Laboratories are being told to stop cooling stills and jacketed reactors with tap water. We want to sell them a benchtop recirculating chiller with an open bath.

1. It holds any set temperature from −15 to 15 °C within 3 K, in a room at 25 °C. It removes 450 W at 15 °C, 400 W at 0 °C and 100 W at −15 °C.
2. It circulates water or water-glycol at 5 L/min or more, unthrottled. Customers' glass jackets must never see more than 1 bar.
3. Supply and return take plain tube of 10 mm outside diameter, leading off to the rear or to either side.
4. The bath holds at least 4.5 L to the brim. With a working fill, a vessel 100 mm across can hang in it, 120 mm below the top of the machine.
5. It measures at most 260 mm wide, 500 mm deep and 660 mm high over everything, and weighs at most 40 kg filled. Two people lift it when drained.
6. It runs from a 115 V, 60 Hz outlet through an IEC 60320 C14 inlet, and draws at most 650 W.
7. The refrigerant's global warming potential is below 150. A flammable charge may not exceed 150 g.
8. Noise is at most 50 dB(A) at 1 m.
9. Protection is IP20. Leaks and condensation must not reach live parts.
10. The user cleans the air intake without tools, and drains the bath through a hose of 10 mm bore without tipping the machine.
11. We expect 1,500 a year at a factory cost of no more than US$1,000.
12. The maker is a sheet-metal and refrigeration shop. There is no money for panel dies, and mouldings bought outside may not exceed 250 mm.

The designer's answer:

**What the heat and the bath demand**

The worst heat case is 450 W from the bath plus about 460 W from a half-horsepower compressor, so 910 W leaves as warm air. At an estimated 300 m³/h, air carries 0.083 m³/s × 1.15 kg/m³ × 1,005 J/kgK = 96 W/K. It warms by 9.5 K.

A compressor that switches on and off needs about three minutes' rest before it restarts. At 450 W that puts 81 kJ into the bath. Four litres of water take 16.7 kJ/K, so the bath swings 4.8 K, or 2.4 K either side of the setting. Three litres would swing 3.2 K either side and fail. The working fill is therefore 4 L.

**Where the bulky things go**

The bath with its insulation is 192 mm square, the compressor 180 × 150, the condenser 92 deep, and the fan with its guard 63.

| Choice | Taken | Rejected, and why |
|---|---|---|
| Layout | Bath above the refrigeration | In line: 192 + 180 + 92 + 63 = 527 mm, over 500. Bath beside compressor: 342 mm, over 260 |
| Refrigerant | Propane, 90 g | R134a: warming potential far above 150. Isobutane: boils at −12 °C at atmospheric pressure, so a −15 °C bath puts the low side under vacuum |
| Control | On-off | Hot-gas bypass: closer control, but another valve and more brazed joints, against the cost aim |
| Evaporator | Coil in the bath | Plate exchanger: cools only while the pump runs, and can freeze when flow stops |
| Pump | Magnetic-drive vortex; stops at 0.75 bar on water | Gear pump: needs a relief valve to stay under 1 bar |
| Cabinet | Folded sheet | Moulded shells: far over 250 mm |

Feet and base take 27 mm, and the refrigeration bay with the shelf over it 242. Insulation, bath, gasket gap and deck bring the top to 536. A shelf ties front to rear. Its front steps up to 312 mm over the condenser and floors the electrical bay; its rear carries bath and pump.

**A cold bath that stays dry outside**

The tank is 150 × 150 × 240 mm inside. Ten turns of 8 mm stainless tube lie close to its walls. About 5.0 m × 25.1 mm gives 0.126 m² of surface and leaves 126 mm free in the middle. The coil displaces 0.25 L, so 4 L stands 189 mm deep, over a coil that ends at 176.

Liquid propane enters at the coil's foot. What boils over at a start is caught in an accumulator of 150 cm³.

Twenty millimetres of foam covers 0.17 m² of tank. At 47 K difference it leaks 0.036 × 0.17 × 47 / 0.02 = 14 W. Ten millimetres would leak 29 W out of the 100 W wanted at −15 °C.

Four M5 studs carry the tank through nylon spacers, so the foam carries nothing. Four M4 studs draw the tank's rim up to stop nuts under the deck, which squeeze a 6 mm gasket to 4.2.

**Rejecting 910 W through sides and rear**

Sixty aluminium fins, 65 × 262.5 mm, give 1.9 m². Thirty copper tubes run through them. The tubes are thinnest for their size at the belled ends, 7 mm outside with 0.28 mm of wall. At a 25 bar test the hoop stress there is 2.5 × 3.22 / 0.28 = 29 MPa, under the 41 MPa usually allowed for annealed copper tube.

A 180 mm fan draws air through a washable filter and blows it over the compressor and out through sides and rear. The slots are 4 mm wide.

The compressor floats on rubber grommets. Two loops each in its suction and discharge lines take up its movement.

**Propane, water and mains in one box**

Slots in the base let leaked propane fall out. The controller's relays sit above the refrigeration bay, but below the coil's upper joint: a leak there must be tried, and any switch that the gas reaches sealed or walled off. A moulded tray hangs under the pump, its hose joints and both coil ends, and roofs the mains inlet and the compressor's terminals. A thermostat at 50 °C on the tank stops the pump; one at 65 °C on the condenser stops the compressor.

**How the pieces are made**

At 1,500 a year, laser and press brake need no panel dies. The two side panels share one folded shape; only the right one has a switch recess.

| Pieces | Material | Process | What it asks of the shape |
|---|---|---|---|
| Base, frames, side panels, fascia, grille | DC01, 1.2 mm; base 2 | Laser, fold, powder coat | Inside radius of one thickness; toothed washers carry earth through paint |
| Shelf, brackets, mounting plate | Galvanised DX51D | Laser, fold | Clinch nuts pressed in flat |
| Condenser end plates | Galvanised DX51D, 1.2 mm | Turret punch, fold | Drawn collars round the tubes |
| Deck | 304, 1.2 mm | Laser, fold, polished edges | Skirts wrap the corners, which need no welds |
| Tank, stubs, coil | 304 | Fold, turn, bend, TIG | Connections gathered on one piece |
| Fins | Aluminium 1050, 0.15 mm | Fin press | Stacks of 15, self-spacing collars |
| Refrigerant lines | Copper | Bend, torch braze | Sockets 6 to 9 mm deep |
| Bezel, trays, lid cover, handle | ABS, bezel and drip tray in V0 grade; handle PA6-GF30 | Injection moulding | Draft; all under 250 mm |
| Insulation | Closed-cell foam | Knife, corer, rule die | Flat pieces |

Compressor, fan, pump, drier, accumulator, breaker, 24 V supply, drain valve and swivelling push-in elbows are bought.

**Order of assembly**

1. Screw feet and front frame to the base. Lace, expand and braze the condenser; fit it, then fan and compressor.
2. Fit the shelf with its drip tray, then the electrical plate.
3. Weld the tank round its coil, insulate it and bolt it down. Braze the circuit, test, evacuate, charge and seal it.
4. Fit pump, rear panel, controls and fascia.
5. Fit the deck, tighten the rim nuts from the open sides, and connect and lag the hoses.
6. Slip the side panels up under the skirt; fit cover, grille and lid.

**Check against the brief**

1. Cooling power: to be tested. Within 3 K: 2.4 K calculated with water, to be tested. Glycol stores less heat and narrows that margin.
2. Flow: the pump is rated at 6 L/min; through hoses and elbows, to be tested. Pressure: with cold glycol, 1.07 times as dense as water, a pump that stops at 0.9 bar on water would put (0.9 + 0.05) × 1.07 = 1.02 bar on glass on the same bench, 0.05 being for the bath's height, and more on glass that stands lower. This one stops at 0.75 bar on water: for glass on the floor, 1.5 m below the bath's surface, 0.75 × 1.07 + 0.16 = 0.96 bar. That leaves out the pump's tolerance, so the limit isn't shown to hold: the pump may stop at no more than (1 − 0.16) / 1.07 = 0.78 bar on water. Its maker must guarantee that, or its speed be limited; the pump's flow, and the pressure at which it stops on cold glycol, are to be tested.
3. Tube of 10 mm: met; both elbows swivel. If both tubes leave on one side, the farther one must be turned about 15° to pass the other elbow.
4. Bath: met, 5.1 L net of the coil. Vessel: met; 126 mm is free, and the liquid rises to 223 mm in a 240 mm tank.
5. Size: met, 230 × 450 × 592 mm over the elbows. Mass: met, 36 kg with 4 L, and 32 + 5.1 × 1.07 = 37.5 kg brimful of glycol mixture, under 40. Lifting: 157 N at each end, under the deck's skirts. A bare 1.2 mm edge would be hard on the fingers, so it turns in, between the side panels' folded edges, and up again: a ledge 10 mm deep, rounded on both sides; to be tested.
6. Supply: met, C14 and 550 W of the 650 allowed: compressor 460, fan 45, 24 V supply about 45.
7. Refrigerant: met, propane, warming potential about 3 and charge 90 g, each against 150.
8. Noise: to be tested.
9. IP20: met by the 4 mm slots and screwed covers, since it bars what is 12.5 mm across. Water off live parts: missed at the drain hose's upper joint, which lies outside the tray, above the gap between fan and compressor; elsewhere to be tested. A cup round that joint must drain through the base. How it closes round the lagged hose, and where its outlet runs down the gap, is still to be worked out.
10. Cleaning and draining: met; the grille tips out by hand, and a rear valve has a spout for the hose.
11. Cost: not costed, so US$1,000 isn't shown; bought parts must be quoted and the shop's hours priced.
12. Shop limits: met, the largest moulding being 200 mm. The air filter's 261 mm frame would be too long to mould, and is welded from cut strip.

Trade-offs, and what they leave open:
- There is no level switch. The controller reads a dry pump from its current, and the threshold must be set on the purchased pump.
- Lagged parts can still sweat in a humid room. Where drops would fall on a live part outside the tray, the lagging must be thickened or the drops caught. The tray's hose drips on the bench under the base; the buyer has yet to say whether it needs a catch bottle.
- The compressor's start relay and overload protector stay in the lower bay, as does the fan's thermal protector, so all three are bought as types approved for propane.

**An uncaught leak and stray propane**

The model that follows lacks the cup round the drain joint, and any seal or wall for switches that the gas may reach. These two, the pump's guaranteed stop pressure, the costing, the leak trial and the other tests named above hold up its release.

design.py (build123d, millimetres) builds the pieces and their assembly, and ends with product, the parts list, where each made piece names the folder of its shop programs. Its other words: bodies: what moves as one, the first standing still; joins: how the copies of a body hold; joints: a tree, each at 0 in the pose drawn; after: joints that move first; holds_by: the pair that keeps a setting, or hand, or load; lifts_off: kept on by its weight, or free to be pulled out; loose: taken away before the rest moves; stops: copies that meet at the end of a range; cables: drawn only; order: each copy with the way it comes from, and how far; show: about six seconds of the product at work; comes_out: pulls right out; along: threaded on before the wire is fixed; tube: a soft hose that may be pinched shut; limbs: a latch, tab or flap that bends as part of its piece; yearly: how many are made in a year; spec: the ratings, loads, sizes and flows of such a product; drives: what moves each axis; tools: tool points with their payload; harnesses: wires and cables with their ends, holds and runs, cut to length; fills: oil, gas, sand, potting or vacuum in a vessel, not drawn. Part 1 of 6:

FILE: design.py
"""Benchtop recirculating chiller: 5 L tank, R290 circuit, magnetic-drive pump."""

import math
from functools import cache

from build123d import *


# ---------------------------------------------------------------- sheet and holes
T = 1.2  # panels, frames, deck and tank; inside bend radius one thickness
THICK = 2  # base, shelf and brackets
BEND, THICK_BEND = 2 * T, 2 * THICK  # outside bend radii
FLANGE = 22  # a flange that takes screws
CLEAR = {3: 3.4, 4: 4.8, 5: 5.5}
CLINCH = {3: (4.2, 6.3, 1.5), 4: (5.4, 7.9, 2), 5: (6.4, 8.7, 2), 6: (8.7, 11, 4)}  # clinch nuts: hole, body, height
PILOT = 2.3  # for a 2.9 tapping screw

# ---------------------------------------------------------------- cabinet
WIDTH, DEPTH, HEIGHT = 230, 450, 536
SKIRT_PLAY = 0.5  # for the side panels' paint and the folds' tolerance
BODY_X, BODY_Y = WIDTH / 2 - T - SKIRT_PLAY, 220
FOOT_X, FOOT_Y, FOOT_D, FOOT_TOE, FOOT_H, FOOT_SEAT = 83, 174, 28, 23, 25, 6
FLOOR = FOOT_H + THICK
CEILING = HEIGHT - T
MAGNET_D, MAGNET_H = 16, 11.5
FRAME_X, FRAME_Y = BODY_X - T, BODY_Y - T - MAGNET_H
INNER_Y = FRAME_Y - T
POST_W, POST_D, POST_FOOT = 19.5, 11.5, 26.5
POST_X = BODY_X - POST_W
SIDE_TOP = 523.5  # behind the skirt
SLOT_W, SLOT_L = 4, 30
SIDE_VENT = (40, 267, 8, 34, 321)  # columns, width over them, rows, row pitch, top
FRONT_VENT = (19, 147, 7, 35, 286)
REAR_VENT = (13, 98, 4, 35, 216)
FLOOR_VENT = (13, 120, 4, 35, 123)  # lets leaked propane fall out
RECESS_Y, RECESS_Z, RECESS_W, RECESS_H, RECESS_R, RECESS_D = -155, 424, 44, 138, 7, 9.5
FASCIA_X, FASCIA_FOOT, FASCIA_CREASE, FASCIA_STEP = POST_X - 0.5, 339.5, 494, 504
GRILLE_X, GRILLE_TOP, GRILLE_D, NOTCH_W, NOTCH_H = POST_X - 1, 338, 11, 85, 13.5
TAB_X, TAB_W, TAB_PLAY, TAB_BACK, TAB_DROP, GRILLE_TILT = 60, 20, 0.5, 10, 4.5, 20  # the grille's tabs
FILTER_W, FILTER_H, FILTER_T = 156, 261, 8
RAIL_H, RAIL_Z, RAIL_LIP, RAIL_FOOT, FILTER_PLAY = 240, FLOOR + 10, 7, 11, 0.8  # filter rails
BASE_WALL, FASCIA_APRON = 18, 25
INTAKE_Z, BAY_WINDOW_X, BAY_WINDOW_Z, SERVICE_WINDOW, WINDOW_R = (44, 287), 77, (321, 480), (152, 239), 5  # in front frame and rear panel
COVER_W, COVER_H, COVER_Z = 182, 254, 388

# ---------------------------------------------------------------- deck, lid and ports
SKIRT_SIDE, SKIRT_END, SKIRT_SCREW_Y, SKIRT_SCREW_Z = 25, 19.5, 196, 519.5
SKIRT_EAR, SEAM = 8, 0.2
LEDGE, LEDGE_UP = 10, 6  # the end skirts turn in and up again, so that hands lift on bends and not on an edge
SUNK_HEAD, SUNK_HOLE = 7.5, 6  # ISO 7046 M4
TANK_Y = 5
MOUTH = (148, 45, 12)  # side, front radius, rear radius
MOUTH_TAB = 18
LID_PLATE, LID_COVER, LID_PLUG = (162, 51, 19), (150, 45, 13), (140, 42, 10)
LID_EDGE, LID_CROWN, PLUG_T = 5, 8.5, 6
WALL, ROOT_R = 2.5, 0.7  # mouldings, and the radius in their inside corners
HANDLE_L, HANDLE_W, HANDLE_H, HANDLE_LEG, HANDLE_BAR = 78, 16, 24.5, 6, 3.8
HANDLE_R, HANDLE_LEAN, GRIP_R, GRIP_LEAN, HANDLE_DRAFT = 13, 1.6, 6, 1.2, 1.5  # outside, inside, and the cheeks' draft
LEG_CROWN, BAR_CROWN, HANDLE_EDGE_R = 1, 0.4, 1
HANDLE_CORED, HANDLE_GATE, GATE_POCKET = 15, (1.5, 4), 0.8
CAUTION_Y, CAUTION_R, CAUTION_LINE = 30, 12, 1.5
PORT_X, PORT_Y = 30, 133
TRAY_R, TRAY_TIP, TRAY_FLOOR, TRAY_BOSS, TRAY_RIM, SPILL_Y, SPILL_FUNNEL = 31, 38.5, 2, 3.5, 4, 193, 0.8
TRAY_RIM_W, TRAY_BOSS_R, TRAY_BLEND = 4, 19, 1
TRAY_GROOVE, SEAT_GROOVES, TRAY_GROOVE_W, TRAY_GROOVE_H = TRAY_R - 2.5, (11.5, 15.5), 2, 1.8
SPILL_HOLE, SPILL_BORE = 12.5, 5.6
G12, G12_PITCH = 20.96, 1.814  # ISO 228 G1/2
G14, G14_PITCH = 13.157, 1.337  # ISO 228 G1/4
G12_RELIEF_D, G12_RELIEF_W = 18.3, 4
STUB_THREAD, FINE_PITCH, RELIEF_W, RELIEF_DEPTH = 16, 1.5, 3, 1.15  # bulkhead threads
STUB_FLANGE_D, STUB_FLATS, STUB_FLANGE_H, STUB_UP, STUB_DOWN, PORT_WASHER_T = 32, 30, 3.5, 18, 17, 1.2
STUB_Z = HEIGHT + TRAY_BOSS + PORT_WASHER_T - 0.2  # the washer is squeezed
ELBOW_Z, ELBOW_HEX, ELBOW_NECK, ELBOW_AXIS, ELBOW_REACH, ELBOW_FLATS = 550, 13.5, 22.5, 34.5, 27, 12.5
ELBOW_SEAT = STUB_Z + STUB_UP - ELBOW_Z
HOSE_BORE, HOSE_D, BARB_L, BARB_BORE, HOSE_LAP, LAGGING_D = 10, 15, 18, 7.5, 16, 27
HOSE_R, MOULDED_R = 53, 25  # hose is bent to three diameters inside; the spill hose is a moulded elbow
PORT_NUT_H, CUFF_D, CUFF_L = 8, 39, 14

# ---------------------------------------------------------------- controller
BEZEL_Z, BEZEL_H, DISPLAY_TILT, DISPLAY_SINK = 430, 4, 9, 5.2
BEZEL_OUT, BEZEL_IN, BEZEL_CUT = (69, 44.5, 56, 7), (61, 38.5, 48, 2), (63.6, 40.8, 50.3, 4.5)  # half width, half height at the corners and in the middle, corner radius
BEZEL_DRAFT = DISPLAY_TILT + 3  # it is drawn from the mould square to its sloping floor
BEZEL_LAND, BEZEL_GROOVE_H, WELL_TAPER = 2.2, 1.7, 0.5
DISPLAY_TOP = 34.5
LCD_W, LCD_H, LCD_UP, LCD_BORDER = 63, 42, 2.5, 3
KEY_D, KEY_PITCH, KEY_DOWN, KEY_H, OVERLAY_T = 11, 14, 31.5, 1, 0.3
KEY_HOLE = KEY_D + 0.6  # in the bezel
KEYS = [(k * KEY_PITCH, -KEY_DOWN) for k in range(-2, 3)]
KEYPAD, KEYPAD_SKIN, KEYPAD_SKIRT = (len(KEYS) * KEY_PITCH + 4, KEY_D + 7), 0.6, 1.5
TACT_H, TACT_GAP, TACT_STROKE = 5, 0.35, 0.25  # the switches under the keys
BOARD_T, BOARD_R, BOARD_HOLE = 1.6, 2, 3.2
LCD_STRIP_X, LCD_STRIP_PINS, PIN_PITCH = LCD_W / 2 + LCD_BORDER - 1.5, 16, 2.54
LCD_PINS = [(s * LCD_STRIP_X, ((LCD_STRIP_PINS - 1) / 2 - k) * PIN_PITCH) for s in (-1, 1) for k in range(LCD_STRIP_PINS)]
CONTROL_BOARD, CONTROL_DOWN, CONTROL_BACK = (105, 72), 5, 10.5
CONTROL_HOLES = [(x, y) for x in (-46, 46) for y in (-32, 24)]
CLAMP_X, CLAMP_BACK, CLAMP_W, CLAMP_T, CLAMP_PRELOAD = 57, 18.5, 24, 0.4, 0.5
CLAMP_HOLES, CLAMP_CORED, SCREW_BOSS_R, PILOT_FLOOR = [(-CLAMP_X, 0), (CLAMP_X, 0)], 7, 2.9, 1.5

# ---------------------------------------------------------------- tank
TANK_W, TANK_H, RIM, FOAM, GASKET_W, GASKET_T = 150, 240, (176, 192), 20, 8, 6
RIM_HOLES, RIM_HOLE, RIM_STUD_L, SPANNER_NOTCH = (110, 178), 6, 12, 28  # M4 studs under the deck hold it down on the rim
WELD_FLANGE, STOP_NUT_H = 1, 3.2  # a weld stud's flange, and the nut under it against which the rim is drawn
GASKET_GAP = WELD_FLANGE + STOP_NUT_H
TANK_TOP = CEILING - GASKET_GAP
TANK_Z = TANK_TOP - TANK_H
TANK_OUT = TANK_W / 2 + T
TANK_REAR = TANK_Y + TANK_OUT
COIL_X, COIL_R, COIL_TURNS, COIL_PITCH, COIL_TOP = 68.5, 20, 10, 14, 463
TUBE_D, TUBE_WALL = 8, 0.8  # evaporator
COIL_Y = TANK_W / 2 - T - TUBE_D / 2
COIL_FOOT = COIL_TOP - (COIL_TURNS - 1) * COIL_PITCH
TAIL_Y = 142  # the coil's ends
STRAP_X, STRAP_W, TACK_NOTCH = 7, 14, 6
DRAIN_X, DRAIN_Y, DRAIN_L, DRAIN_FLANGE, DRAIN_MOUTH = -58, -22, 48, 26, 10
TANK_STUB_L, OUTLET_STUB_L, BOSS_D, SPIGOT_D = 39, 20, 12, 10  # the short outlet leaves 20 of free hose before the pump
TANK_STUD_PITCH, TANK_STUD_L, TANK_STUD_HOLE, TANK_SPACER_BORE = 96, 30, 6.5, 7  # M5 studs bolt the tank to the shelf
RETURN_Z, SPILL_Z, PROBE_X, PROBE_Z, CUTOUT_X, CUTOUT_Z = 362, 492, 4, 337, 15, 425  # the probe lies under the coil and comes out over the pump
PROBE_BOSS_D, PROBE_BOSS_L, PROBE_THREAD, PROBE_PITCH, PROBE_TAPPED = 13.5, 22, 8, 1, 11
PROBE_THREAD_L, PROBE_HEAD, PROBE_TAIL, PROBE_SEAL_T = 10, 6, 11, 1
JACKET_HOLE, CUTOUT_POCKET, CUTOUT_PITCH, CUTOUT_PAD, CUTOUT_PLUG_T = 14, 40, 24, (17, 1.2), 8

# ---------------------------------------------------------------- shelf and pump
SHELF_X, TONGUE_X, TONGUE_Y, RISER_Y, BAY_FLOOR, SHELF_LIP = 97, 50, 108, -96, 312, 18
SHELF_Z, DRAIN_PASSAGE, PUMP_FOOT = TANK_Z - T - FOAM, 28, 26
BEAM_Y, BEAM_L, BEAM_W, BEAM_HOLES = 80, 210, 56, (36, 190)  # carries the tank over the gap in the shelf's lips
PUMP_Y, PUMP_Z, PUMP_HEAD, PUMP_HEAD_L, PUMP_HOLES, PUMP_MOTOR_D, PUMP_MOTOR_L = 169, 307, 60, 30, 46, 44, 62
PUMP_X, PUMP_FLANGE, LEAD_BUSH = PORT_X - PUMP_HEAD_L / 2, 5, 3
PUMP_CORNER, PUMP_FOAM, PAD_HOLE, WAVE_T = 7, 6, 10, 0.5
PUMP_LAGGED = PUMP_HEAD + 2 * PUMP_FOAM
DRIP_X, DRIP_Y, DRIP_L, DRIP_H, DRIP_R, DRIP_DRAFT = (-108, 92), 152, 104, 12, 8, 2  # the tray under the pump, the hose joints and both ends of the coil
DRIP_CORNER_R, DRIP_SLOT = 30, 12  # one corner clears the capillary; the bare suction line goes in through the slot
DRIP_POST_Y, DRIP_POST_PITCH, DRIP_POST, DRIP_BOSS_R, DRIP_OUTLET = 160, (76, 50), 25, 8, (-50, 168)
VALVE_X, VALVE_Z, VALVE_L, VALVE_FLATS, VALVE_TAPPED, VALVE_BALL, VALVE_STEM = -61, 58, 42, 20, 11, 13, 6  # the drain valve
VALVE_SHOULDER, VALVE_THREAD, VALVE_NECK, VALVE_H, VALVE_HANDLE, VALVE_NUT_H, VALVE_TURN = 12, 12, 19, 29, 24, 4, 90  # heights from its bore
STEM_FOOT, STEM_TOP, STEM_FLATS, STEM_TAPPED, HANDLE_SEAT = VALVE_NECK + 0.5, 23.5, 4.5, 7, 26.5  # its handle is screwed on once it is in the panel
KNEE_THREAD_L, KNEE_BODY, KNEE_AXIS, KNEE_REACH = 11, 14, 8.4, 26  # its two hose elbows
KNEE_ENGAGED, KNEE_FLOAT = 8, 3  # an R1/4 joint (ISO 7-1) comes tight at 8 +-1.3, and is then turned to face its way

# ---------------------------------------------------------------- refrigeration
FIN_T, FIN_PITCH, FIN_Z = 0.15, 2.5, 40
FIN_STACKS, FIN_COUNT = 4, 15  # the fins leave the press in counted stacks, which are laced one after the other
TUBE_PITCH, TUBE_ROWS, ROW_TUBES = 25, 3, 10
ROW_PITCH = TUBE_PITCH * math.sin(math.radians(60))
FIN_D, FIN_H = TUBE_ROWS * ROW_PITCH, (ROW_TUBES + 0.5) * TUBE_PITCH
FIN_Y = -INNER_Y + 8
CONDENSER_X, CONDENSER_D, END_FLANGE, CONDENSER_SCREW_X = FIN_STACKS * FIN_COUNT * FIN_PITCH / 2, 92, 18, 85
SHROUD_Y = -INNER_Y + CONDENSER_D
HAIRPIN_D, HAIRPIN_WALL, HAIRPIN_END, HAIRPIN_L, SOCKET, LEAD_IN = 6.35, 0.3, 89, 169, 8, 0.3
EXPANDED_D, EXPANDED_WALL, BELL_D, BELL_L = 6.75, 0.28, 7, 6  # the hairpins are laced with 0.4 of play, then expanded into fins and plates, and belled
COLLAR_H = 2  # the end plates carry each tube in a drawn collar, so that no cut edge bears on it
THERMOSTAT_D, THERMOSTAT_H, THERMOSTAT_CLIP, THERMOSTAT_HAIRPIN = 16, 10, (30, 0.4), 10  # its clip: degrees of the bow, thickness; on a bow in which the propane condenses
LINE_D, LINE_WALL, LINE_R, LINE_X = 6.35, 0.7, 12.5, 106.5
SUCTION_D, SUCTION_R = 9.525, 20
SUCTION_X, SUCTION_Y, SUCTION_Z = -94, (20, 130), (213, 158, 103)  # the suction line's two loops take up the compressor's shaking
ACCUMULATOR_D, ACCUMULATOR_H, ACCUMULATOR_WALL, ACCUMULATOR_CONE = 40, 173, 1, (10, 22)  # catches what boils over from the coil
ACCUMULATOR_Y, ACCUMULATOR_Z, SWIRL = 166, 337, 9  # the coil enters it off centre, which throws the liquid to the wall
STANDPIPE_H, OIL_HOLE, OIL_HOLE_Z = 156, 0.8, 17  # vapour leaves by the top of the standpipe, oil by the hole at its foot
COLD_FOAM, SUCTION_SLEEVE_D, CAPILLARY_SLEEVE_D, INLET_LAP, STUB_LAP = 13, 29.5, 20, 10, 18  # lagging, and how far it runs on past the reducer and over the compressor's stub
DRIP_EDGE_D = 48  # the accumulator's lagging ends in a step, from which dew falls into the drip tray
RETURN_LEG = 10
FAN_W, FAN_D, FAN_Z, FAN_BORE, FAN_HOLES, FAN_HUB, FAN_FLANGE = 180, 60, 170, 172, 152, 80, 6
GUARD_WIRE, GUARD_PITCH, GUARD_RINGS = 2, 8, 7
COMP_Y, COMP_L, COMP_W, COMP_H, COMP_HOLES = 56, 180, 150, 178, (102, 165)
MOUNT_D, MOUNT_H, MOUNT_SEAT, MOUNT_NECK, MOUNT_BORE, COMP_FOOT_T = 32, 24, 15, 19, 12, 3
MOUNT_WASHER_D, MOUNT_WASHER_T, MOUNT_HOLLOW = 20, 1.5, (17, 9)
MOUNT_SLEEVE_D, MOUNT_SLEEVE_L, MOUNT_SLEEVE_FLANGE = 9.5, 26, (13, 1.5)  # the grommet floats, with 1.25 of air round the sleeve and 2 under the washer
COMP_Z = FLOOR + MOUNT_SEAT
DISCHARGE_PORT, SUCTION_PORT, CHARGE_PORT = (84, 20, 147), (SUCTION_X, 100, SUCTION_Z[2]), (86, 70, 120)
DRIER_X, DRIER_Y, DRIER_D, DRIER_L, DRIER_NECK, DRIER_SCREEN = 99, -20, 19, 100, 9, 28
CLIP_Y, CLIP_POST, CLIP_POST_D, CLIP_W, CLIP_T, CLIP_LEGS, CLIP_LINER, CLIP_REACH = 8, 16, 7.1, 12, 0.8, 1.7, 1.5, 19  # the drier's P-clip
TERMINAL_W, TERMINAL_Y, TERMINAL_Z, TERMINAL_PITCH, TERMINAL_SUNK = 68, COMP_L / 2 + 22, 67, 11, 12
CAPILLARY_D, CAPILLARY_WALL, CAPILLARY_R, CAPILLARY_TURNS, CAPILLARY_PITCH = 2.2, 0.6, 20, 11, 3
CAPILLARY_PAST = 12  # each end stands so far beyond its braze, so that no alloy reaches the bore
REDUCER_L, CAPILLARY_SEAT = 8, CAPILLARY_D + 0.1
DAMPER_ARC, DAMPER_T = 70, 2.5  # the butyl wrap that keeps the capillary's turns from buzzing
CAPILLARY_X, CAPILLARY_JOG_Z, CAPILLARY_TIE_Z, CUSHION_D, CUSHION_L = 88, (108, 130, 250, 266), (150, 218), 12, 25  # coil and riser are tied to the rear panel
CAPILLARY_COLD_Y = 186  # its cold, lagged end stands wholly over the drip tray
LIQUID_DIP, LIQUID_JOG_Y = (102, -150, 42), -80  # the liquid line passes under the return bends
CHARGE_X, CHARGE_Z = 103, 185
LOOP_X, LOOP_Y, LOOP_Z = (101, 45), (-40, -110), (222, 100, 205)  # the discharge line's two loops take up the compressor's shaking
LINE_POST, LINE_CLIP_UP = 25, 22  # beyond them a P-clip holds it to a post on the condenser's end plate
P_CLIP_D, P_CLIP_W, P_CLIP_T, P_CLIP_BEND, P_CLIP_HOLE, P_CLIP_HX, P_CLIP_END, P_CLIP_LEGS = 6, 12, 0.8, 1.5, 5.3, 11.5, 17.5, 1.8  # that clip's band
P_CLIP_LINER, P_CLIP_RUN, P_CLIP_ARC, P_CLIP_WIDE = 1.5, 4, 275, 14.4  # and its rubber, which the line squeezes by 12%
P_CLIP_R = P_CLIP_D / 2 + P_CLIP_LINER + P_CLIP_T
AIR_SEAL, AIR_SEAL_Y = (15, 10), -150  # foam strips that keep the air from passing under and over the fins

# ---------------------------------------------------------------- electrics
SWITCH_X, BREAKER_Z, ROCKER_Z, BLANK_Z = 102, 459.5, 394.5, 369.5
BREAKER_W, BREAKER_H, BREAKER_D, BREAKER_NOSE, BREAKER_SHOULDER = 35.6, 85, 73.5, 45, 49.5  # two modules, DIN 43880
LEVER_PIVOT, LEVER_THROW = 69, 60
BREAKER_X = SWITCH_X + 0.4 - BREAKER_D
DIN_X = BREAKER_X - 2
ROCKER_CUT, ROCKER_TILT = (19.2, 13), 10
PLATE_X, PLATE_FOOT, PLATE_TOP, PLATE_LIP, ROOF_X, DIN_L = 96, 279, 505, 16, (-76, 20), 48
SUPPLY_X, SUPPLY_Z, SUPPLY_SIZE, SUPPLY_HOLES = -28, 454, (99, 82, 30), (74, 62)
CARRIER_W, CARRIER_EAR, SUPPLY_SCREW_IN = 90, 12, 2  # the supply's carrier, and how deep a screw may enter the supply
POWER_X, POWER_Z, POWER_BOARD, POWER_HOLES, STANDOFF_L = -16, 362, (120, 76), (110, 66), 10
INLET_X, INLET_Z, INLET_CUT, INLET_FLANGE, INLET_HOLES, INLET_HEAD = 68, 200, (27.5, 20), 3, 40, 5.5  # IEC 60320 C14
INLET_PINS, INLET_DEPTH, TAB_L = {"L": (-7, -2), "N": (7, -2), "PE": (0, 2)}, 16, 8  # IEC 60320: from outside, with earth up, line is lower left
SUPPLY_PITCH, SUPPLY_BLOCK = 9.5, 19
SUPPLY_TERMINALS = {name: (SUPPLY_SIZE[0] / 2 - 9.5, 3 - SUPPLY_SIZE[1] / 2 + (k + 0.5) * SUPPLY_PITCH) for k, name in enumerate(("L", "N", "PE", "GND", "+24V"))}
BREAKER_CLAMP, ROCKER_DEPTH, ROCKER_TABS, CUTOUT_H = 30, 12.5, [(0, 0), (7, 0)], 11
RING_T, STAR_T, FLANGE_NUT_H = 0.8, 0.5, 4.6  # ring terminal, M4 toothed washer and nut
SADDLE_H, SADDLE_W, SADDLE_SLOT, SADDLE_HOLE, TIE_W, TIE_T = 4, 9, (4.2, 1.6), 4.8, 3.6, 1.1  # tie mounts and ties

# ---------------------------------------------------------------- fastenings
FOOT_GAUGE, FLANGE_GAUGE = 13, 14  # from a sheet's face to the screws in its foot and in its other flanges
FOOT_SCREW_X, REAR_SCREW_PITCH, SIDE_SCREW_X, SIDE_SCREW_PITCH = 45, 60, 100, 125  # under the base
FASCIA_SCREW_X, FASCIA_SCREW_Z = 85, (324, 522)  # behind skirt and grille
COVER_SCREW_X, COVER_SCREW_PITCH = 85, 119
CONDENSER_SCREW_Z, SHELF_SCREW_X, MAGNET_X, MAGNET_Z = (65, 295), 28, 58, 299
PLATE_SCREW_X, PLATE_SCREW_Z, ROOF_SCREW_X = 65, 290, (-60, 5)
SWITCH_SCREW_PITCH, RAIL_GAUGE, RAIL_SCREW_PITCH = 134, 12, 30
PUMP_GAUGE, PUMP_FOOT_PITCH = 17, 52
STUD_HOLE, STANDOFF_D, DRIVER_HOLE, HEAD_HOLE = 4, 4.2, 8, 10
LOCK_D, LOCK_T = {4: 7.6, 5: 9.2, 6: 11.8}, {4: 0.9, 5: 1.2, 6: 1.6}  # spring washers DIN 127

# ---------------------------------------------------------------- places
UP, DOWN, RIGHT, LEFT, BACK, FRONT = (0, 0, 1), (0, 0, -1), (1, 0, 0), (-1, 0, 0), (0, 1, 0), (0, -1, 0)
SIDES = (1, -1)
STANDING = (Align.CENTER, Align.CENTER, Align.MIN)
HANGING = (Align.CENTER, Align.CENTER, Align.MAX)


def spot(x, y, z, out):
    """A place on a face, its z axis pointing out of it and its x axis level."""
    return Location(Plane((x, y, z), x_dir=(1, 0, 0) if out[2] else (-out[1], out[0], 0), z_dir=out))


def behind(spots, grip):
    """The far side of what screws pass through, where their nuts sit."""
    return [s * Pos(0, 0, -grip) * Rot(180, 0, 0) for s in spots]


def corners(w, h):
    return [(i * w / 2, j * h / 2) for i in SIDES for j in SIDES]


BASE_AT = Pos(0, 0, FOOT_H)
FRONT_FRAME_AT = Pos(0, -FRAME_Y, FLOOR)
REAR_PANEL_AT = Pos(0, FRAME_Y, FLOOR)
SIDE_AT = Pos(BODY_X, 0, FOOT_H - T)
FASCIA_AT = Pos(0, -BODY_Y, FASCIA_FOOT)
GRILLE_AT = Pos(0, -BODY_Y, FLOOR)
COVER_AT = spot(0, FRAME_Y, COVER_Z, BACK)
DECK_AT = Pos(0, 0, HEIGHT)
SHELF_AT = Pos(0, 0, SHELF_Z)
BEAM_AT = Pos(0, BEAM_Y, SHELF_Z - THICK)
PLATE_AT = Pos(0, RISER_Y, PLATE_FOOT)
SWITCH_PLATE_AT = Pos(SWITCH_X, RISER_Y, RECESS_Z)
RAIL_BRACKET_AT = Pos(DIN_X, RISER_Y, BREAKER_Z)
SHROUD_AT = Pos(0, SHROUD_Y, FLOOR)
END_PLATE_AT = [Pos(s * CONDENSER_X, -INNER_Y, FLOOR) for s in SIDES]
PUMP_BRACKET_AT = Pos(PUMP_X, PUMP_Y, SHELF_Z)
TANK_AT = Pos(0, TANK_Y, TANK_Z)
LID_AT = Pos(0, TANK_Y, HEIGHT)
BEZEL_AT = spot(0, -BODY_Y, BEZEL_Z, FRONT)
DISPLAY = Plane(Pos(0, 0, -DISPLAY_SINK) * Rot(-DISPLAY_TILT, 0, 0))  # the bezel's sloping floor
DISPLAY_AT = BEZEL_AT * DISPLAY.location
FAN_AT = spot(0, SHROUD_Y + T, FAN_Z, BACK)
COMP_AT = Pos(0, COMP_Y, COMP_Z)
ACCUMULATOR_AT = Pos(-COIL_X - SWIRL, ACCUMULATOR_Y, ACCUMULATOR_Z)
ACCUMULATOR_INLET = spot(SWIRL, 0, COIL_TOP - ACCUMULATOR_Z, FRONT)
PUMP_AT = spot(PUMP_X, PUMP_Y, PUMP_Z, RIGHT)
BREAKER_AT = spot(BREAKER_X, RECESS_Y, BREAKER_Z, RIGHT)
ROCKER_AT = spot(SWITCH_X, RECESS_Y, ROCKER_Z, RIGHT)
CARRIER_AT = spot(SUPPLY_X, RISER_Y, SUPPLY_Z, FRONT)
SUPPLY_AT = CARRIER_AT * Pos(0, 0, THICK) * Rot(0, 0, 180)
POWER_AT = spot(POWER_X, RISER_Y + T - STANDOFF_L, POWER_Z, FRONT)
DRIP_AT = Pos(0, DRIP_Y, SHELF_Z - DRIP_POST)
DRIP_POSTS = [DRIP_AT * Pos(x, DRIP_POST_Y - DRIP_Y + y) for x, y in corners(*DRIP_POST_PITCH)]
DRIP_SPIGOT = Pos(*DRIP_OUTLET, SHELF_Z - DRIP_POST - DRIP_H)
VALVE_AT = spot(VALVE_X, INNER_Y - VALVE_SHOULDER, VALVE_Z, BACK)
KNEES = [VALVE_AT * Rot(0, s * 90, 0) * Pos(0, 0, VALVE_L / 2 + KNEE_THREAD_L - KNEE_ENGAGED) for s in SIDES]  # from the tank, and out through the rear panel
KNEE_TIPS = [k * spot(KNEE_REACH, 0, KNEE_AXIS, RIGHT) for k in KNEES]
INLET_AT = spot(INLET_X, FRAME_Y, INLET_Z, BACK) * Rot(0, 0, -90)
CLIP_AT = Pos(DRIER_X - CLIP_REACH, CLIP_Y, FOOT_H + CLIP_POST)
FAN_LEAD = Rot(0, 0, 135) * spot(FAN_BORE / 2 + 3, 0, 14, RIGHT)  # where the leads leave fan and pump
PUMP_LEAD = Rot(0, 0, 200) * spot(PUMP_MOTOR_D / 2, 0, 10 - PUMP_MOTOR_L, RIGHT)
PUMP_PORTS = [spot(0, 0, PUMP_HEAD_L / 2, way) for way in (LEFT, BACK)]  # inlet, outlet
PROBE_AT = spot(PROBE_X, TANK_REAR, PROBE_Z, BACK)
PROBE_SEAT = PROBE_AT * Pos(0, 0, PROBE_BOSS_L + PROBE_SEAL_T)
CUTOUT_AT = spot(CUTOUT_X, TANK_REAR + WELD_FLANGE, CUTOUT_Z, BACK)
CUTOUT_EARS = [CUTOUT_AT * Pos(s * CUTOUT_PITCH / 2, 0, 0) for s in SIDES]
OUTLET_AT = spot(PORT_X, TANK_REAR, PUMP_Z, BACK)
TANK_STUBS = [spot(x, TANK_REAR, z, BACK) for x, z in ((-PORT_X, RETURN_Z), (0, SPILL_Z))]
TANK_STUDS = [spot(x, TANK_Y + y, TANK_Z - T, DOWN) for x, y in corners(TANK_STUD_PITCH, TANK_STUD_PITCH)]
TANK_NUTS = [s * Pos(0, 0, FOAM + THICK) for s in TANK_STUDS]
COIL_TAILS = [spot(COIL_X, TANK_REAR, COIL_FOOT, BACK), spot(-COIL_X, TANK_REAR, COIL_TOP, BACK)]  # inlet, outlet
JACKET_BACK_HOLES = [*[(s, JACKET_HOLE) for s in (*TANK_STUBS, *COIL_TAILS, PROBE_AT)], (OUTLET_AT, LAGGING_D), (CUTOUT_AT, CUTOUT_POCKET)]
DRAIN_AT = Pos(DRAIN_X, DRAIN_Y, TANK_Z)
JACKET_Z = TANK_Z - T + TANK_H / 2
JACKET_FRONT_AT = spot(0, TANK_Y - TANK_OUT, JACKET_Z, FRONT)
JACKET_BACK_AT = spot(0, TANK_REAR, JACKET_Z, BACK)
JACKET_NOTCHES = [Pos(s * RIM_HOLES[0] / 2, TANK_H / 2) for s in SIDES]  # in the top edge of both
RIM_STUDS = [spot(x, TANK_Y + y, CEILING, DOWN) for x, y in corners(*RIM_HOLES)]
JACKET_FLOOR_AT = Pos(0, TANK_Y, SHELF_Z)
PORTS = [Pos(s * PORT_X, PORT_Y, 0) for s in SIDES]  # outlet, inlet
MOUNTS = [Pos(x, COMP_Y + y, FLOOR) for x, y in corners(*COMP_HOLES)]
FEET = [Pos(x, y, FOOT_H) for x, y in corners(2 * FOOT_X, 2 * FOOT_Y)]

# Screws
FOOT_SCREWS = [f * spot(0, 0, -FOOT_SEAT, DOWN) for f in FEET]
FRONT_FRAME_SCREWS = [spot(s * FOOT_SCREW_X, FOOT_GAUGE - FRAME_Y, FOOT_H, DOWN) for s in SIDES]
REAR_PANEL_SCREWS = [spot(k * REAR_SCREW_PITCH, FRAME_Y - FOOT_GAUGE, FOOT_H, DOWN) for k in (-1, 0, 1)]
SHROUD_FOOT_SCREWS = [spot(s * FOOT_SCREW_X, SHROUD_Y + FOOT_GAUGE, FOOT_H, DOWN) for s in SIDES]
SIDE_SCREWS = [spot(s * SIDE_SCREW_X, k * SIDE_SCREW_PITCH, FOOT_H - T, DOWN) for s in SIDES for k in (-1, 0, 1)]
DECK_SCREWS = [spot(s * WIDTH / 2, e * SKIRT_SCREW_Y, SKIRT_SCREW_Z, (s, 0, 0)) for e in (-1, 1) for s in SIDES]
FASCIA_SCREWS = [spot(s * FASCIA_SCREW_X, -FRAME_Y - T, FASCIA_SCREW_Z[0], FRONT) for s in SIDES]
FASCIA_TOP_SCREWS = [spot(s * FASCIA_SCREW_X, -INNER_Y, FASCIA_SCREW_Z[1], BACK) for s in SIDES]  # turned from the sides, with the deck on
COVER_SCREWS = [spot(s * COVER_SCREW_X, FRAME_Y + T, COVER_Z + k * COVER_SCREW_PITCH, BACK) for s in SIDES for k in (-1, 0, 1)]
CONDENSER_SCREWS = [spot(s * CONDENSER_SCREW_X, -FRAME_Y, z, FRONT) for s in SIDES for z in CONDENSER_SCREW_Z]
SHROUD_SCREWS = [spot(s * CONDENSER_SCREW_X, SHROUD_Y + T, z, BACK) for s in SIDES for z in CONDENSER_SCREW_Z]
FAN_SCREWS = [spot(x, SHROUD_Y + T + FAN_FLANGE, FAN_Z + z, BACK) for x, z in corners(FAN_HOLES, FAN_HOLES)]
GUARD_SCREWS = [FAN_AT * Pos(x, y, FAN_D + GUARD_WIRE) for x, y in corners(FAN_HOLES, FAN_HOLES)]
GUARD_NUTS = behind(GUARD_SCREWS, GUARD_WIRE + FAN_FLANGE)
SHELF_SCREWS = [spot(s * SHELF_SCREW_X, e * FRAME_Y, z - FLANGE_GAUGE, (0, e, 0)) for e, z in ((-1, BAY_FLOOR), (1, SHELF_Z)) for s in SIDES]
MAGNET_SCREWS = [spot(s * MAGNET_X, -INNER_Y, MAGNET_Z, BACK) for s in SIDES]
PLATE_SCREWS = [spot(s * PLATE_SCREW_X, RISER_Y + T, PLATE_SCREW_Z, BACK) for s in SIDES]
ROOF_SCREWS = [spot(x, -FRAME_Y, PLATE_TOP - FLANGE_GAUGE, FRONT) for x in ROOF_SCREW_X]
SWITCH_PLATE_SCREWS = [spot(SWITCH_X - FLANGE_GAUGE, RISER_Y - T, RECESS_Z + s * SWITCH_SCREW_PITCH / 2, FRONT) for s in SIDES]
RAIL_BRACKET_SCREWS = [spot(DIN_X + RAIL_GAUGE, RISER_Y - THICK, BREAKER_Z + s * RAIL_SCREW_PITCH / 2, FRONT) for s in SIDES]
DIN_SCREWS = [spot(DIN_X + 1, RECESS_Y + s * RAIL_SCREW_PITCH / 2, BREAKER_Z, RIGHT) for s in SIDES]
SUPPLY_SCREWS = behind([SUPPLY_AT * Pos(x, y) for x, y in corners(*SUPPLY_HOLES)], THICK)
CARRIER_SCREWS = [CARRIER_AT * Pos(s * SUPPLY_HOLES[0] / 2, -(SUPPLY_SIZE[1] + CARRIER_EAR) / 2, THICK) for s in SIDES]
INLET_SCREWS = [INLET_AT * Pos(s * INLET_HOLES / 2, 0, INLET_FLANGE) for s in SIDES]
BEAM_STUDS = [spot(x, BEAM_Y + y, SHELF_Z, DOWN) for x, y in corners(*BEAM_HOLES)]
STANDOFFS = [POWER_AT * Pos(x, y, -STANDOFF_L) for x, y in corners(*POWER_HOLES)]
PUMP_BRACKET_SCREWS = [spot(PUMP_X - PUMP_GAUGE, PUMP_Y + s * PUMP_FOOT_PITCH / 2, SHELF_Z + THICK, UP) for s in SIDES]
PUMP_SCREWS = [PUMP_AT * Pos(x, y, PUMP_HEAD_L) for x, y in corners(PUMP_HOLES, PUMP_HOLES)]
DRIP_SCREWS = behind(DRIP_POSTS, WALL)
HANDLE_HOLES = [(s * (HANDLE_L - HANDLE_LEG - GRIP_LEAN) / 2, 0) for s in SIDES]

# These screws stand on toothed washers, which lock them and carry the earth through the paint
TOOTHED = {"Front frame": FRONT_FRAME_SCREWS, "Rear panel": REAR_PANEL_SCREWS, "Cover": COVER_SCREWS, "Shelf": SHELF_SCREWS, "Side": SIDE_SCREWS, "Fascia": FASCIA_SCREWS,
           "Fascia top": FASCIA_TOP_SCREWS, "Condenser": CONDENSER_SCREWS, "Shroud": SHROUD_SCREWS + SHROUD_FOOT_SCREWS, "Fan": FAN_SCREWS, "Switch plate": SWITCH_PLATE_SCREWS}
TOOTHED_WASHERS = [s for spots in TOOTHED.values() for s in spots]

# Earth points, each at the foot of its stud
EARTHS = {"inlet": spot(INLET_X, INNER_Y, INLET_Z - 45, FRONT), "loom": spot(INLET_X, INNER_Y, INLET_Z - 80, FRONT), "bond": spot(85, INNER_Y, 455, FRONT),
          "bay": spot(55, RISER_Y, 372, FRONT), "supply": spot(-85, RISER_Y, 406, FRONT), "deck": spot(PORT_X, 168, CEILING, DOWN)}
EARTH_STUDS = {"Rear panel": ["inlet", "loom", "bond"], "Mounting plate": ["bay", "supply"]}
PRESSED_EARTHS = [EARTHS[name] for names in EARTH_STUDS.values() for name in names]
RINGS = {name: s * Pos(0, 0, WELD_FLANGE if name == "deck" else STAR_T) for name, s in EARTHS.items()}


def saddle(x, y, z, out, along):
    return Location(Plane((x, y, z), x_dir=along, z_dir=out))


# The condenser's tubes as (y, z), in the order of flow: down the rear row, up the middle, down the front
TUBES = [(FIN_Y + (row + 0.5) * ROW_PITCH, FIN_Z + TUBE_PITCH * (k + 1 if row % 2 else ROW_TUBES - k - 0.5)) for row in reversed(range(TUBE_ROWS)) for k in range(ROW_TUBES)]
CAPILLARY_Y = INNER_Y - SADDLE_H - DAMPER_T - CAPILLARY_D / 2 - CAPILLARY_R
DAMPER_Z = TUBES[-1][1] + (CAPILLARY_TURNS - 0.5) * CAPILLARY_PITCH / 2

# Tie mounts, their x axis along the loom, by the piece that they snap into
SADDLES = {
    "Shelf": {**{f"{name}{k}": saddle(s * SHELF_X, y, SHELF_Z - 11.5, (s, 0, 0), FRONT) for s, name in zip(SIDES, ("right", "left")) for k, y in enumerate((90, 20, -50), 1)},
              "tongue": saddle(-38, 120, SHELF_Z, UP, LEFT), "floor": saddle(-84, -140, BAY_FLOOR, UP, (1, -1, 0))},
    "Mounting plate": {"entry": saddle(76, RISER_Y, 330, FRONT, LEFT), "lower": saddle(70, RISER_Y, 400, FRONT, UP), "upper": saddle(66, RISER_Y, 485, FRONT, UP),
                       "roof": saddle(-45, -145, PLATE_TOP - T, DOWN, LEFT)},
    "Front frame": {"front": saddle(-FASCIA_SCREW_X, -INNER_Y, 360, BACK, UP)},
    "Rear panel": {"coil": saddle(DRIER_X - CAPILLARY_R, INNER_Y, DAMPER_Z, FRONT, RIGHT), **{f"riser{k}": saddle(CAPILLARY_X, INNER_Y, z, FRONT, UP) for k, z in enumerate(CAPILLARY_TIE_Z, 1)}},
}

# M4 clinch nuts, by the piece that they are pressed into
BASE_NUTS = behind(SIDE_SCREWS, T + THICK)
DECK_GRIP = WIDTH / 2 - FRAME_X + T
FRONT_FRAME_NUTS = behind(DECK_SCREWS[:2], DECK_GRIP) + behind(FASCIA_SCREWS, 2 * T)
REAR_PANEL_NUTS = behind(DECK_SCREWS[2:], DECK_GRIP) + behind(COVER_SCREWS, 2 * T)
END_PLATE_NUTS = [behind(CONDENSER_SCREWS[k:k + 2] + SHROUD_SCREWS[k:k + 2], 2 * T) for k in (0, 2)]
SHROUD_NUTS = behind(FAN_SCREWS, FAN_FLANGE + T) + behind(SHROUD_FOOT_SCREWS, T + THICK)
FASCIA_NUTS = behind(FASCIA_TOP_SCREWS, 2 * T)
SHELF_NUTS = behind(SHELF_SCREWS + PLATE_SCREWS, T + THICK) + behind(PUMP_BRACKET_SCREWS, 2 * THICK)
PLATE_NUTS = behind(ROOF_SCREWS + SWITCH_PLATE_SCREWS, 2 * T) + behind(RAIL_BRACKET_SCREWS + CARRIER_SCREWS, T + THICK)
RAIL_BRACKET_NUTS = behind(DIN_SCREWS, 1 + THICK)
PUMP_BRACKET_NUTS = behind(PUMP_SCREWS, PUMP_HEAD_L + THICK)
FRONT_FRAME_NUTS += behind(FRONT_FRAME_SCREWS, T + THICK)
REAR_PANEL_NUTS += behind(REAR_PANEL_SCREWS, T + THICK)


def bridging(a, b, x, out):
    """The place of a U whose open ends lie on two condenser tubes at x, its bow toward out."""
    return Location(Plane((x, *a), x_dir=(0, b[0] - a[0], b[1] - a[1]), z_dir=out))


FINS = [spot(k * FIN_COUNT * FIN_PITCH - CONDENSER_X, FIN_Y, FIN_Z, RIGHT) for k in range(FIN_STACKS)]
AIR_SEALS = [Pos(0, AIR_SEAL_Y, FLOOR + AIR_SEAL[0] / 2) * Rot(90, 0, 0), Pos(0, AIR_SEAL_Y, BAY_FLOOR - THICK - AIR_SEAL[1] / 2)]  # on edge on the base, flat under the shelf
CLIP_R = TUBES[-1][1] - CLIP_AT.position.Z
HAIRPINS = [bridging(a, b, HAIRPIN_END, LEFT) for a, b in zip(TUBES[::2], TUBES[1::2])]
RETURN_BENDS = [bridging(a, b, HAIRPIN_END - BELL_L, RIGHT) for a, b in zip(TUBES[1::2], TUBES[2::2])]
THERMOSTAT_AT = HAIRPINS[THERMOSTAT_HAIRPIN - 1] * Pos(TUBE_PITCH / 2, 0, HAIRPIN_L + (TUBE_PITCH + HAIRPIN_D) / 2 + THERMOSTAT_CLIP[1])
THERMOSTAT_LEAD = spot(THERMOSTAT_D / 2, 0, THERMOSTAT_H / 2, RIGHT)


def route(start, *moves):
    """The corners of a line: each move names the coordinates that change."""
    points = [dict(zip("xyz", start))]
    for move in moves:
        points.append({**points[-1], **move})
    return [(p["x"], p["y"], p["z"]) for p in points]


# The coil is fed at its foot and leaves at its top, so that liquid stays in it when the compressor stops; what boils over at the start stays in the accumulator.
# Each turn lies level on three sides and rises one pitch along the rear wall
EVAPORATOR = route((COIL_X, TAIL_Y, COIL_FOOT), *[move for turn in range(1, COIL_TURNS + 1) for move in (
    dict(y=TANK_Y - COIL_Y), dict(x=-COIL_X), dict(y=TANK_Y + COIL_Y - 4), dict(x=COIL_X, z=COIL_FOOT + turn * COIL_PITCH))][:-2], dict(y=TAIL_Y))
LIQUID_LINE = route((HAIRPIN_END - BELL_L, *TUBES[-1]), dict(x=LINE_X), dict(zip("xyz", LIQUID_DIP)), dict(x=DRIER_X, y=LIQUID_JOG_Y, z=TUBES[-1][1]), dict(y=DRIER_Y + SOCKET))
DISCHARGE_LINE = route((DISCHARGE_PORT[0] - SOCKET, *DISCHARGE_PORT[1:]), dict(x=LOOP_X[0]), dict(z=LOOP_Z[0]), dict(y=LOOP_Y[0]), dict(x=LOOP_X[1]), dict(z=LOOP_Z[1]),
                       dict(x=CONDENSER_X + LINE_POST + P_CLIP_R), dict(y=LOOP_Y[1]), dict(z=LOOP_Z[2]), dict(y=TUBES[0][0], z=TUBES[0][1]), dict(x=HAIRPIN_END - BELL_L))
LINE_SLANT = Vector(DISCHARGE_LINE[-2]) - Vector(DISCHARGE_LINE[-3])
LINE_CLIP_AT = Location(Plane(DISCHARGE_LINE[-3], x_dir=Vector(RIGHT).cross(LINE_SLANT), z_dir=RIGHT)) * Pos(0, -LINE_CLIP_UP, -P_CLIP_R)
LINE_POST_AT = LINE_CLIP_AT * Pos(P_CLIP_HX, 0, -LINE_POST)
LINE_CLIP_SCREW = LINE_CLIP_AT * Pos(P_CLIP_HX, 0, P_CLIP_LEGS)

SUCTION_LINE = route(ACCUMULATOR_AT.position + (0, 0, SOCKET), dict(z=SUCTION_Z[0]), dict(x=SUCTION_X, y=SUCTION_Y[0]), dict(z=SUCTION_Z[1]),
                     dict(y=SUCTION_Y[1]), dict(z=SUCTION_Z[2]), dict(y=SUCTION_PORT[1] - SOCKET))
SUCTION_SLEEVE = [ACCUMULATOR_AT.position, *SUCTION_LINE[1:-1], (SUCTION_X, SUCTION_PORT[1] - STUB_LAP, SUCTION_Z[2])]
CHARGING_TUBE = route((CHARGE_PORT[0] - SOCKET, *CHARGE_PORT[1:]), dict(x=CHARGE_X), dict(z=CHARGE_Z))
COIL_TIE, *RISER_TIES = SADDLES["Rear panel"].values()
CUSHIONS = [s * spot(-CUSHION_L / 2, 0, SADDLE_H + CUSHION_D / 2, RIGHT) for s in RISER_TIES]
CAPILLARY_START = (DRIER_X, DRIER_Y + DRIER_L - DRIER_NECK - CAPILLARY_PAST, TUBES[-1][1])
CAPILLARY_RISER = route((DRIER_X, CAPILLARY_Y, TUBES[-1][1] + CAPILLARY_TURNS * CAPILLARY_PITCH), dict(y=INNER_Y - SADDLE_H - CUSHION_D / 2), dict(z=CAPILLARY_JOG_Z[0]), dict(x=CAPILLARY_X, z=CAPILLARY_JOG_Z[1]),
                        dict(z=CAPILLARY_JOG_Z[2]), dict(x=COIL_X, y=CAPILLARY_COLD_Y, z=CAPILLARY_JOG_Z[3]), dict(z=COIL_FOOT), dict(y=TAIL_Y - SOCKET - CAPILLARY_PAST))
INLET_SLEEVE_Y = TAIL_Y + REDUCER_L + INLET_LAP
CAPILLARY_SLEEVE = route((COIL_X, CAPILLARY_COLD_Y, CAPILLARY_JOG_Z[3] + 8), dict(z=COIL_FOOT), dict(y=INLET_SLEEVE_Y))
DAMPER_AT = Pos(DRIER_X - CAPILLARY_R, CAPILLARY_Y, DAMPER_Z) * Rot(0, 0, 90 - DAMPER_ARC / 2)
DAMPER_SPAN, DAMPER_W = (CAPILLARY_TURNS - 1 + DAMPER_ARC / 360) * CAPILLARY_PITCH, CAPILLARY_D + 2 * DAMPER_T
PORT_HOSE_Z = STUB_Z - STUB_DOWN - BARB_L + HOSE_LAP
STUB_HOSE_Y = TANK_REAR + TANK_STUB_L - HOSE_LAP
PUMP_HOSE = PUMP_HEAD / 2 + BARB_L - HOSE_LAP
KNEE_X, KNEE_Y, _ = KNEE_TIPS[0].position
HOSES = {
    "Suction hose": route((PORT_X, TANK_REAR + OUTLET_STUB_L - HOSE_LAP, PUMP_Z), dict(y=PUMP_Y - PUMP_HOSE)),
    "Supply hose": route((PORT_X, PUMP_Y, PUMP_Z + PUMP_HOSE), dict(z=390), dict(y=PORT_Y, z=470), dict(z=PORT_HOSE_Z)),
    "Return hose": route((-PORT_X, STUB_HOSE_Y, RETURN_Z), dict(y=227), dict(y=PORT_Y, z=487), dict(z=PORT_HOSE_Z)),
    "Spill hose": route((0, STUB_HOSE_Y, SPILL_Z), dict(y=SPILL_Y), dict(z=HEIGHT - BARB_L + HOSE_LAP)),
    "Drain hose": route((DRAIN_X, DRAIN_Y, TANK_Z - DRAIN_L + HOSE_LAP), dict(z=230), dict(x=KNEE_X, y=-28, z=80), dict(y=155, z=VALVE_Z), dict(y=KNEE_Y + HOSE_LAP)),
    "Drip hose": route(DRIP_SPIGOT.position + (0, 0, HOSE_LAP - BARB_L), dict(z=FOOT_H - 10)),  # ends open under the base
}
HOSE_CLIPS = [Location(Plane(a, z_dir=Vector(b) - Vector(a))) * Pos(0, 0, 2) for p in HOSES.values() for a, b in (p[:2], p[:-3:-1])][:-1]
# The cold hoses are lagged over their clips and tails, up to the next lagging
HOSE_SLEEVES = {
    "Outlet sleeve": route(OUTLET_AT.position, dict(y=PUMP_Y - PUMP_LAGGED / 2)),
    "Supply sleeve": [(PORT_X, PUMP_Y, PUMP_Z + PUMP_LAGGED / 2), *HOSES["Supply hose"][1:-1], (PORT_X, PORT_Y, CEILING - PORT_NUT_H)],
    "Return sleeve": [(-PORT_X, TANK_REAR + FOAM, RETURN_Z), *HOSES["Return hose"][1:-1], (-PORT_X, PORT_Y, CEILING - PORT_NUT_H)],
    "Drain sleeve": [(DRAIN_X, DRAIN_Y, SHELF_Z), *HOSES["Drain hose"][1:-1], (KNEE_X, KNEE_Y, VALVE_Z)],
}


# ---------------------------------------------------------------- features
def planes(place):
    """The cabinet's plan (x, y), front (x, z) and side (y, z) planes, seen from a piece's own origin."""
    origin = -place.position
    return Plane(origin, RIGHT, UP), Plane(origin, RIGHT, FRONT), Plane(origin, BACK, RIGHT)


def outline(points):
    """A polygon; a third number rounds that corner."""
    with BuildSketch() as shape:
        with BuildLine():
            Polyline(*[p[:2] for p in points], close=True)
        make_face()
        for x, y, radius in (p for p in points if len(p) == 3):
            fillet(shape.vertices().sort_by_distance((x, y))[0], radius)
    return shape.sketch


def prism(sketch, plane, start, end, mode=Mode.ADD):
    """Extrudes a sketch of that plane from start to end along the third axis."""
    axis = Vector(*map(abs, plane.z_dir))
    extrude(Pos(axis * start) * plane.location * sketch, end - start, dir=axis, mode=mode)


def fold(points, plane, start, end, t=T, bend=1):
    """Folded sheet: the points follow one face, and the metal lies to their left. bend: the inside radius, in thicknesses."""
    inside, outside = bend * t, (bend + 1) * t
    points = [Vector(p) for p in points]
    ways = [(b - a).normalized() for a, b in zip(points, points[1:])]
    near, far = [], []
    for p, a, b in zip(points, ways[:1] + ways, ways + ways[-1:]):
        q = p + Vector(-a.Y - b.Y, a.X + b.X) * (t / (1 + a.dot(b)))
        turn = a.cross(b).Z
        near.append((p.X, p.Y, outside if turn > 0 else inside)[:3 if a is not b else 2])
        far.append((q.X, q.Y, inside if turn > 0 else outside)[:3 if a is not b else 2])
    prism(outline(near + far[::-1]), plane, start, end)


def window(x0, x1, y0, y1, radius=None):
    return outline([(x, y, radius) if radius else (x, y) for x, y in ((x0, y0), (x1, y0), (x1, y1), (x0, y1))])


def centred(w, h, radius=None, at=(0, 0)):
    return window(at[0] - w / 2, at[0] + w / 2, at[1] - h / 2, at[1] + h / 2, radius)


def holes(place, spots, d, reach=4):
    """Holes at places of the cabinet, in the piece that stands at place."""
    with Locations(*[place.inverse() * s for s in spots]):
        Cylinder(d / 2, 2 * reach, mode=Mode.SUBTRACT)


def vent(columns, width, rows, pitch, top):
    with BuildSketch() as field:
        with Locations((0, top - ((rows - 1) * pitch + SLOT_L) / 2)):
            with GridLocations(width / (columns - 1), pitch, columns, rows):
                SlotOverall(SLOT_L, SLOT_W, rotation=90)
    return field.sketch


def turned(profile, mode=Mode.ADD, at=Location()):
    """Revolves (radius, z) points about the z axis of at."""
    revolve(at * Plane.XZ.location * outline(profile), Axis(at), mode=mode)


def pilot_hole(at, depth):
    """The cored hole for a tapping screw, with a lead-in of one pitch, along the z axis of at."""
    turned([(0, 0), (PILOT / 2 + 0.7, 0), (PILOT / 2 + 0.05, 1), (PILOT / 2 - 0.1, depth, ROOT_R), (0, depth)], Mode.SUBTRACT, at)


def barb(root, way):
    """The profile of a tail for a hose of 10 bore, from its root to its tip."""
    r, tip = HOSE_BORE / 2, root + way * BARB_L
    return [(r, root), (r, tip - way * 6), (r + 0.5, tip - way * 5), (r + 0.5, tip - way * 4), (r - 0.3, tip), (BARB_BORE / 2, tip)]


def bulkhead(d, length):
    """The profile of a fine thread that hangs under a flange, with its relief, and the hose tail below it."""
    r = d / 2
    return [(r - RELIEF_DEPTH, 0), (r - RELIEF_DEPTH, -RELIEF_W), (r, -RELIEF_W), (r, 1 - length), (r - 1, -length), *barb(-length, -1)]


def spanner_flats(d, across, height):
    with GridLocations(across + d, 0, 2, 1):
        Box(d, d, height, align=STANDING, mode=Mode.SUBTRACT)


def lead_bush(at):
    turned([(0, -1), (4.5, -1), (4, LEAD_BUSH, 1), (0, LEAD_BUSH)], at=at)


def swept(path, d, bore):
    with BuildSketch(Plane(path @ 0, z_dir=path % 0)) as section:
        Circle(d / 2)
        Circle(bore / 2, mode=Mode.SUBTRACT)
    sweep(section.sketch, path)


def chamfer_ends(tube, length):
    if length:
        chamfer([end.outer_wire().edge() for end in tube.faces().filter_by(GeomType.PLANE)], length)


def bent_tube(points, radius, d, bore, lead_in=0):
    """A tube through the corners of a route, its first end on the origin."""
    local = [Vector(p) - Vector(points[0]) for p in points]
    with BuildPart() as tube:
        with BuildLine() as path:
            FilletPolyline(*local, radius=radius) if len(local) > 2 else Line(*local)
        swept(path.wire(), d, bore)
        chamfer_ends(tube, lead_in)
    return tube.part


def u_tube(leg, d, wall, lead_in=0):
    with BuildPart() as tube:
        with BuildLine(Plane.XZ) as path:
            Line((0, 0), (0, leg))
            ThreePointArc((0, leg), (TUBE_PITCH / 2, leg + TUBE_PITCH / 2), (TUBE_PITCH, leg))
            Line((TUBE_PITCH, leg), (TUBE_PITCH, 0))
        swept(path.wire(), d, d - 2 * wall)
        chamfer_ends(tube, lead_in)
    return tube.part


def mouth(side, front, rear, inset=0.0, depth=None):
    """The outline of fill opening and lid: wide radii in front, small ones behind."""
    x, y = side / 2 - inset, (depth or side) / 2 - inset
    return outline([(-x, -y, front - inset), (x, -y, front - inset), (x, y, rear - inset), (-x, y, rear - inset)])
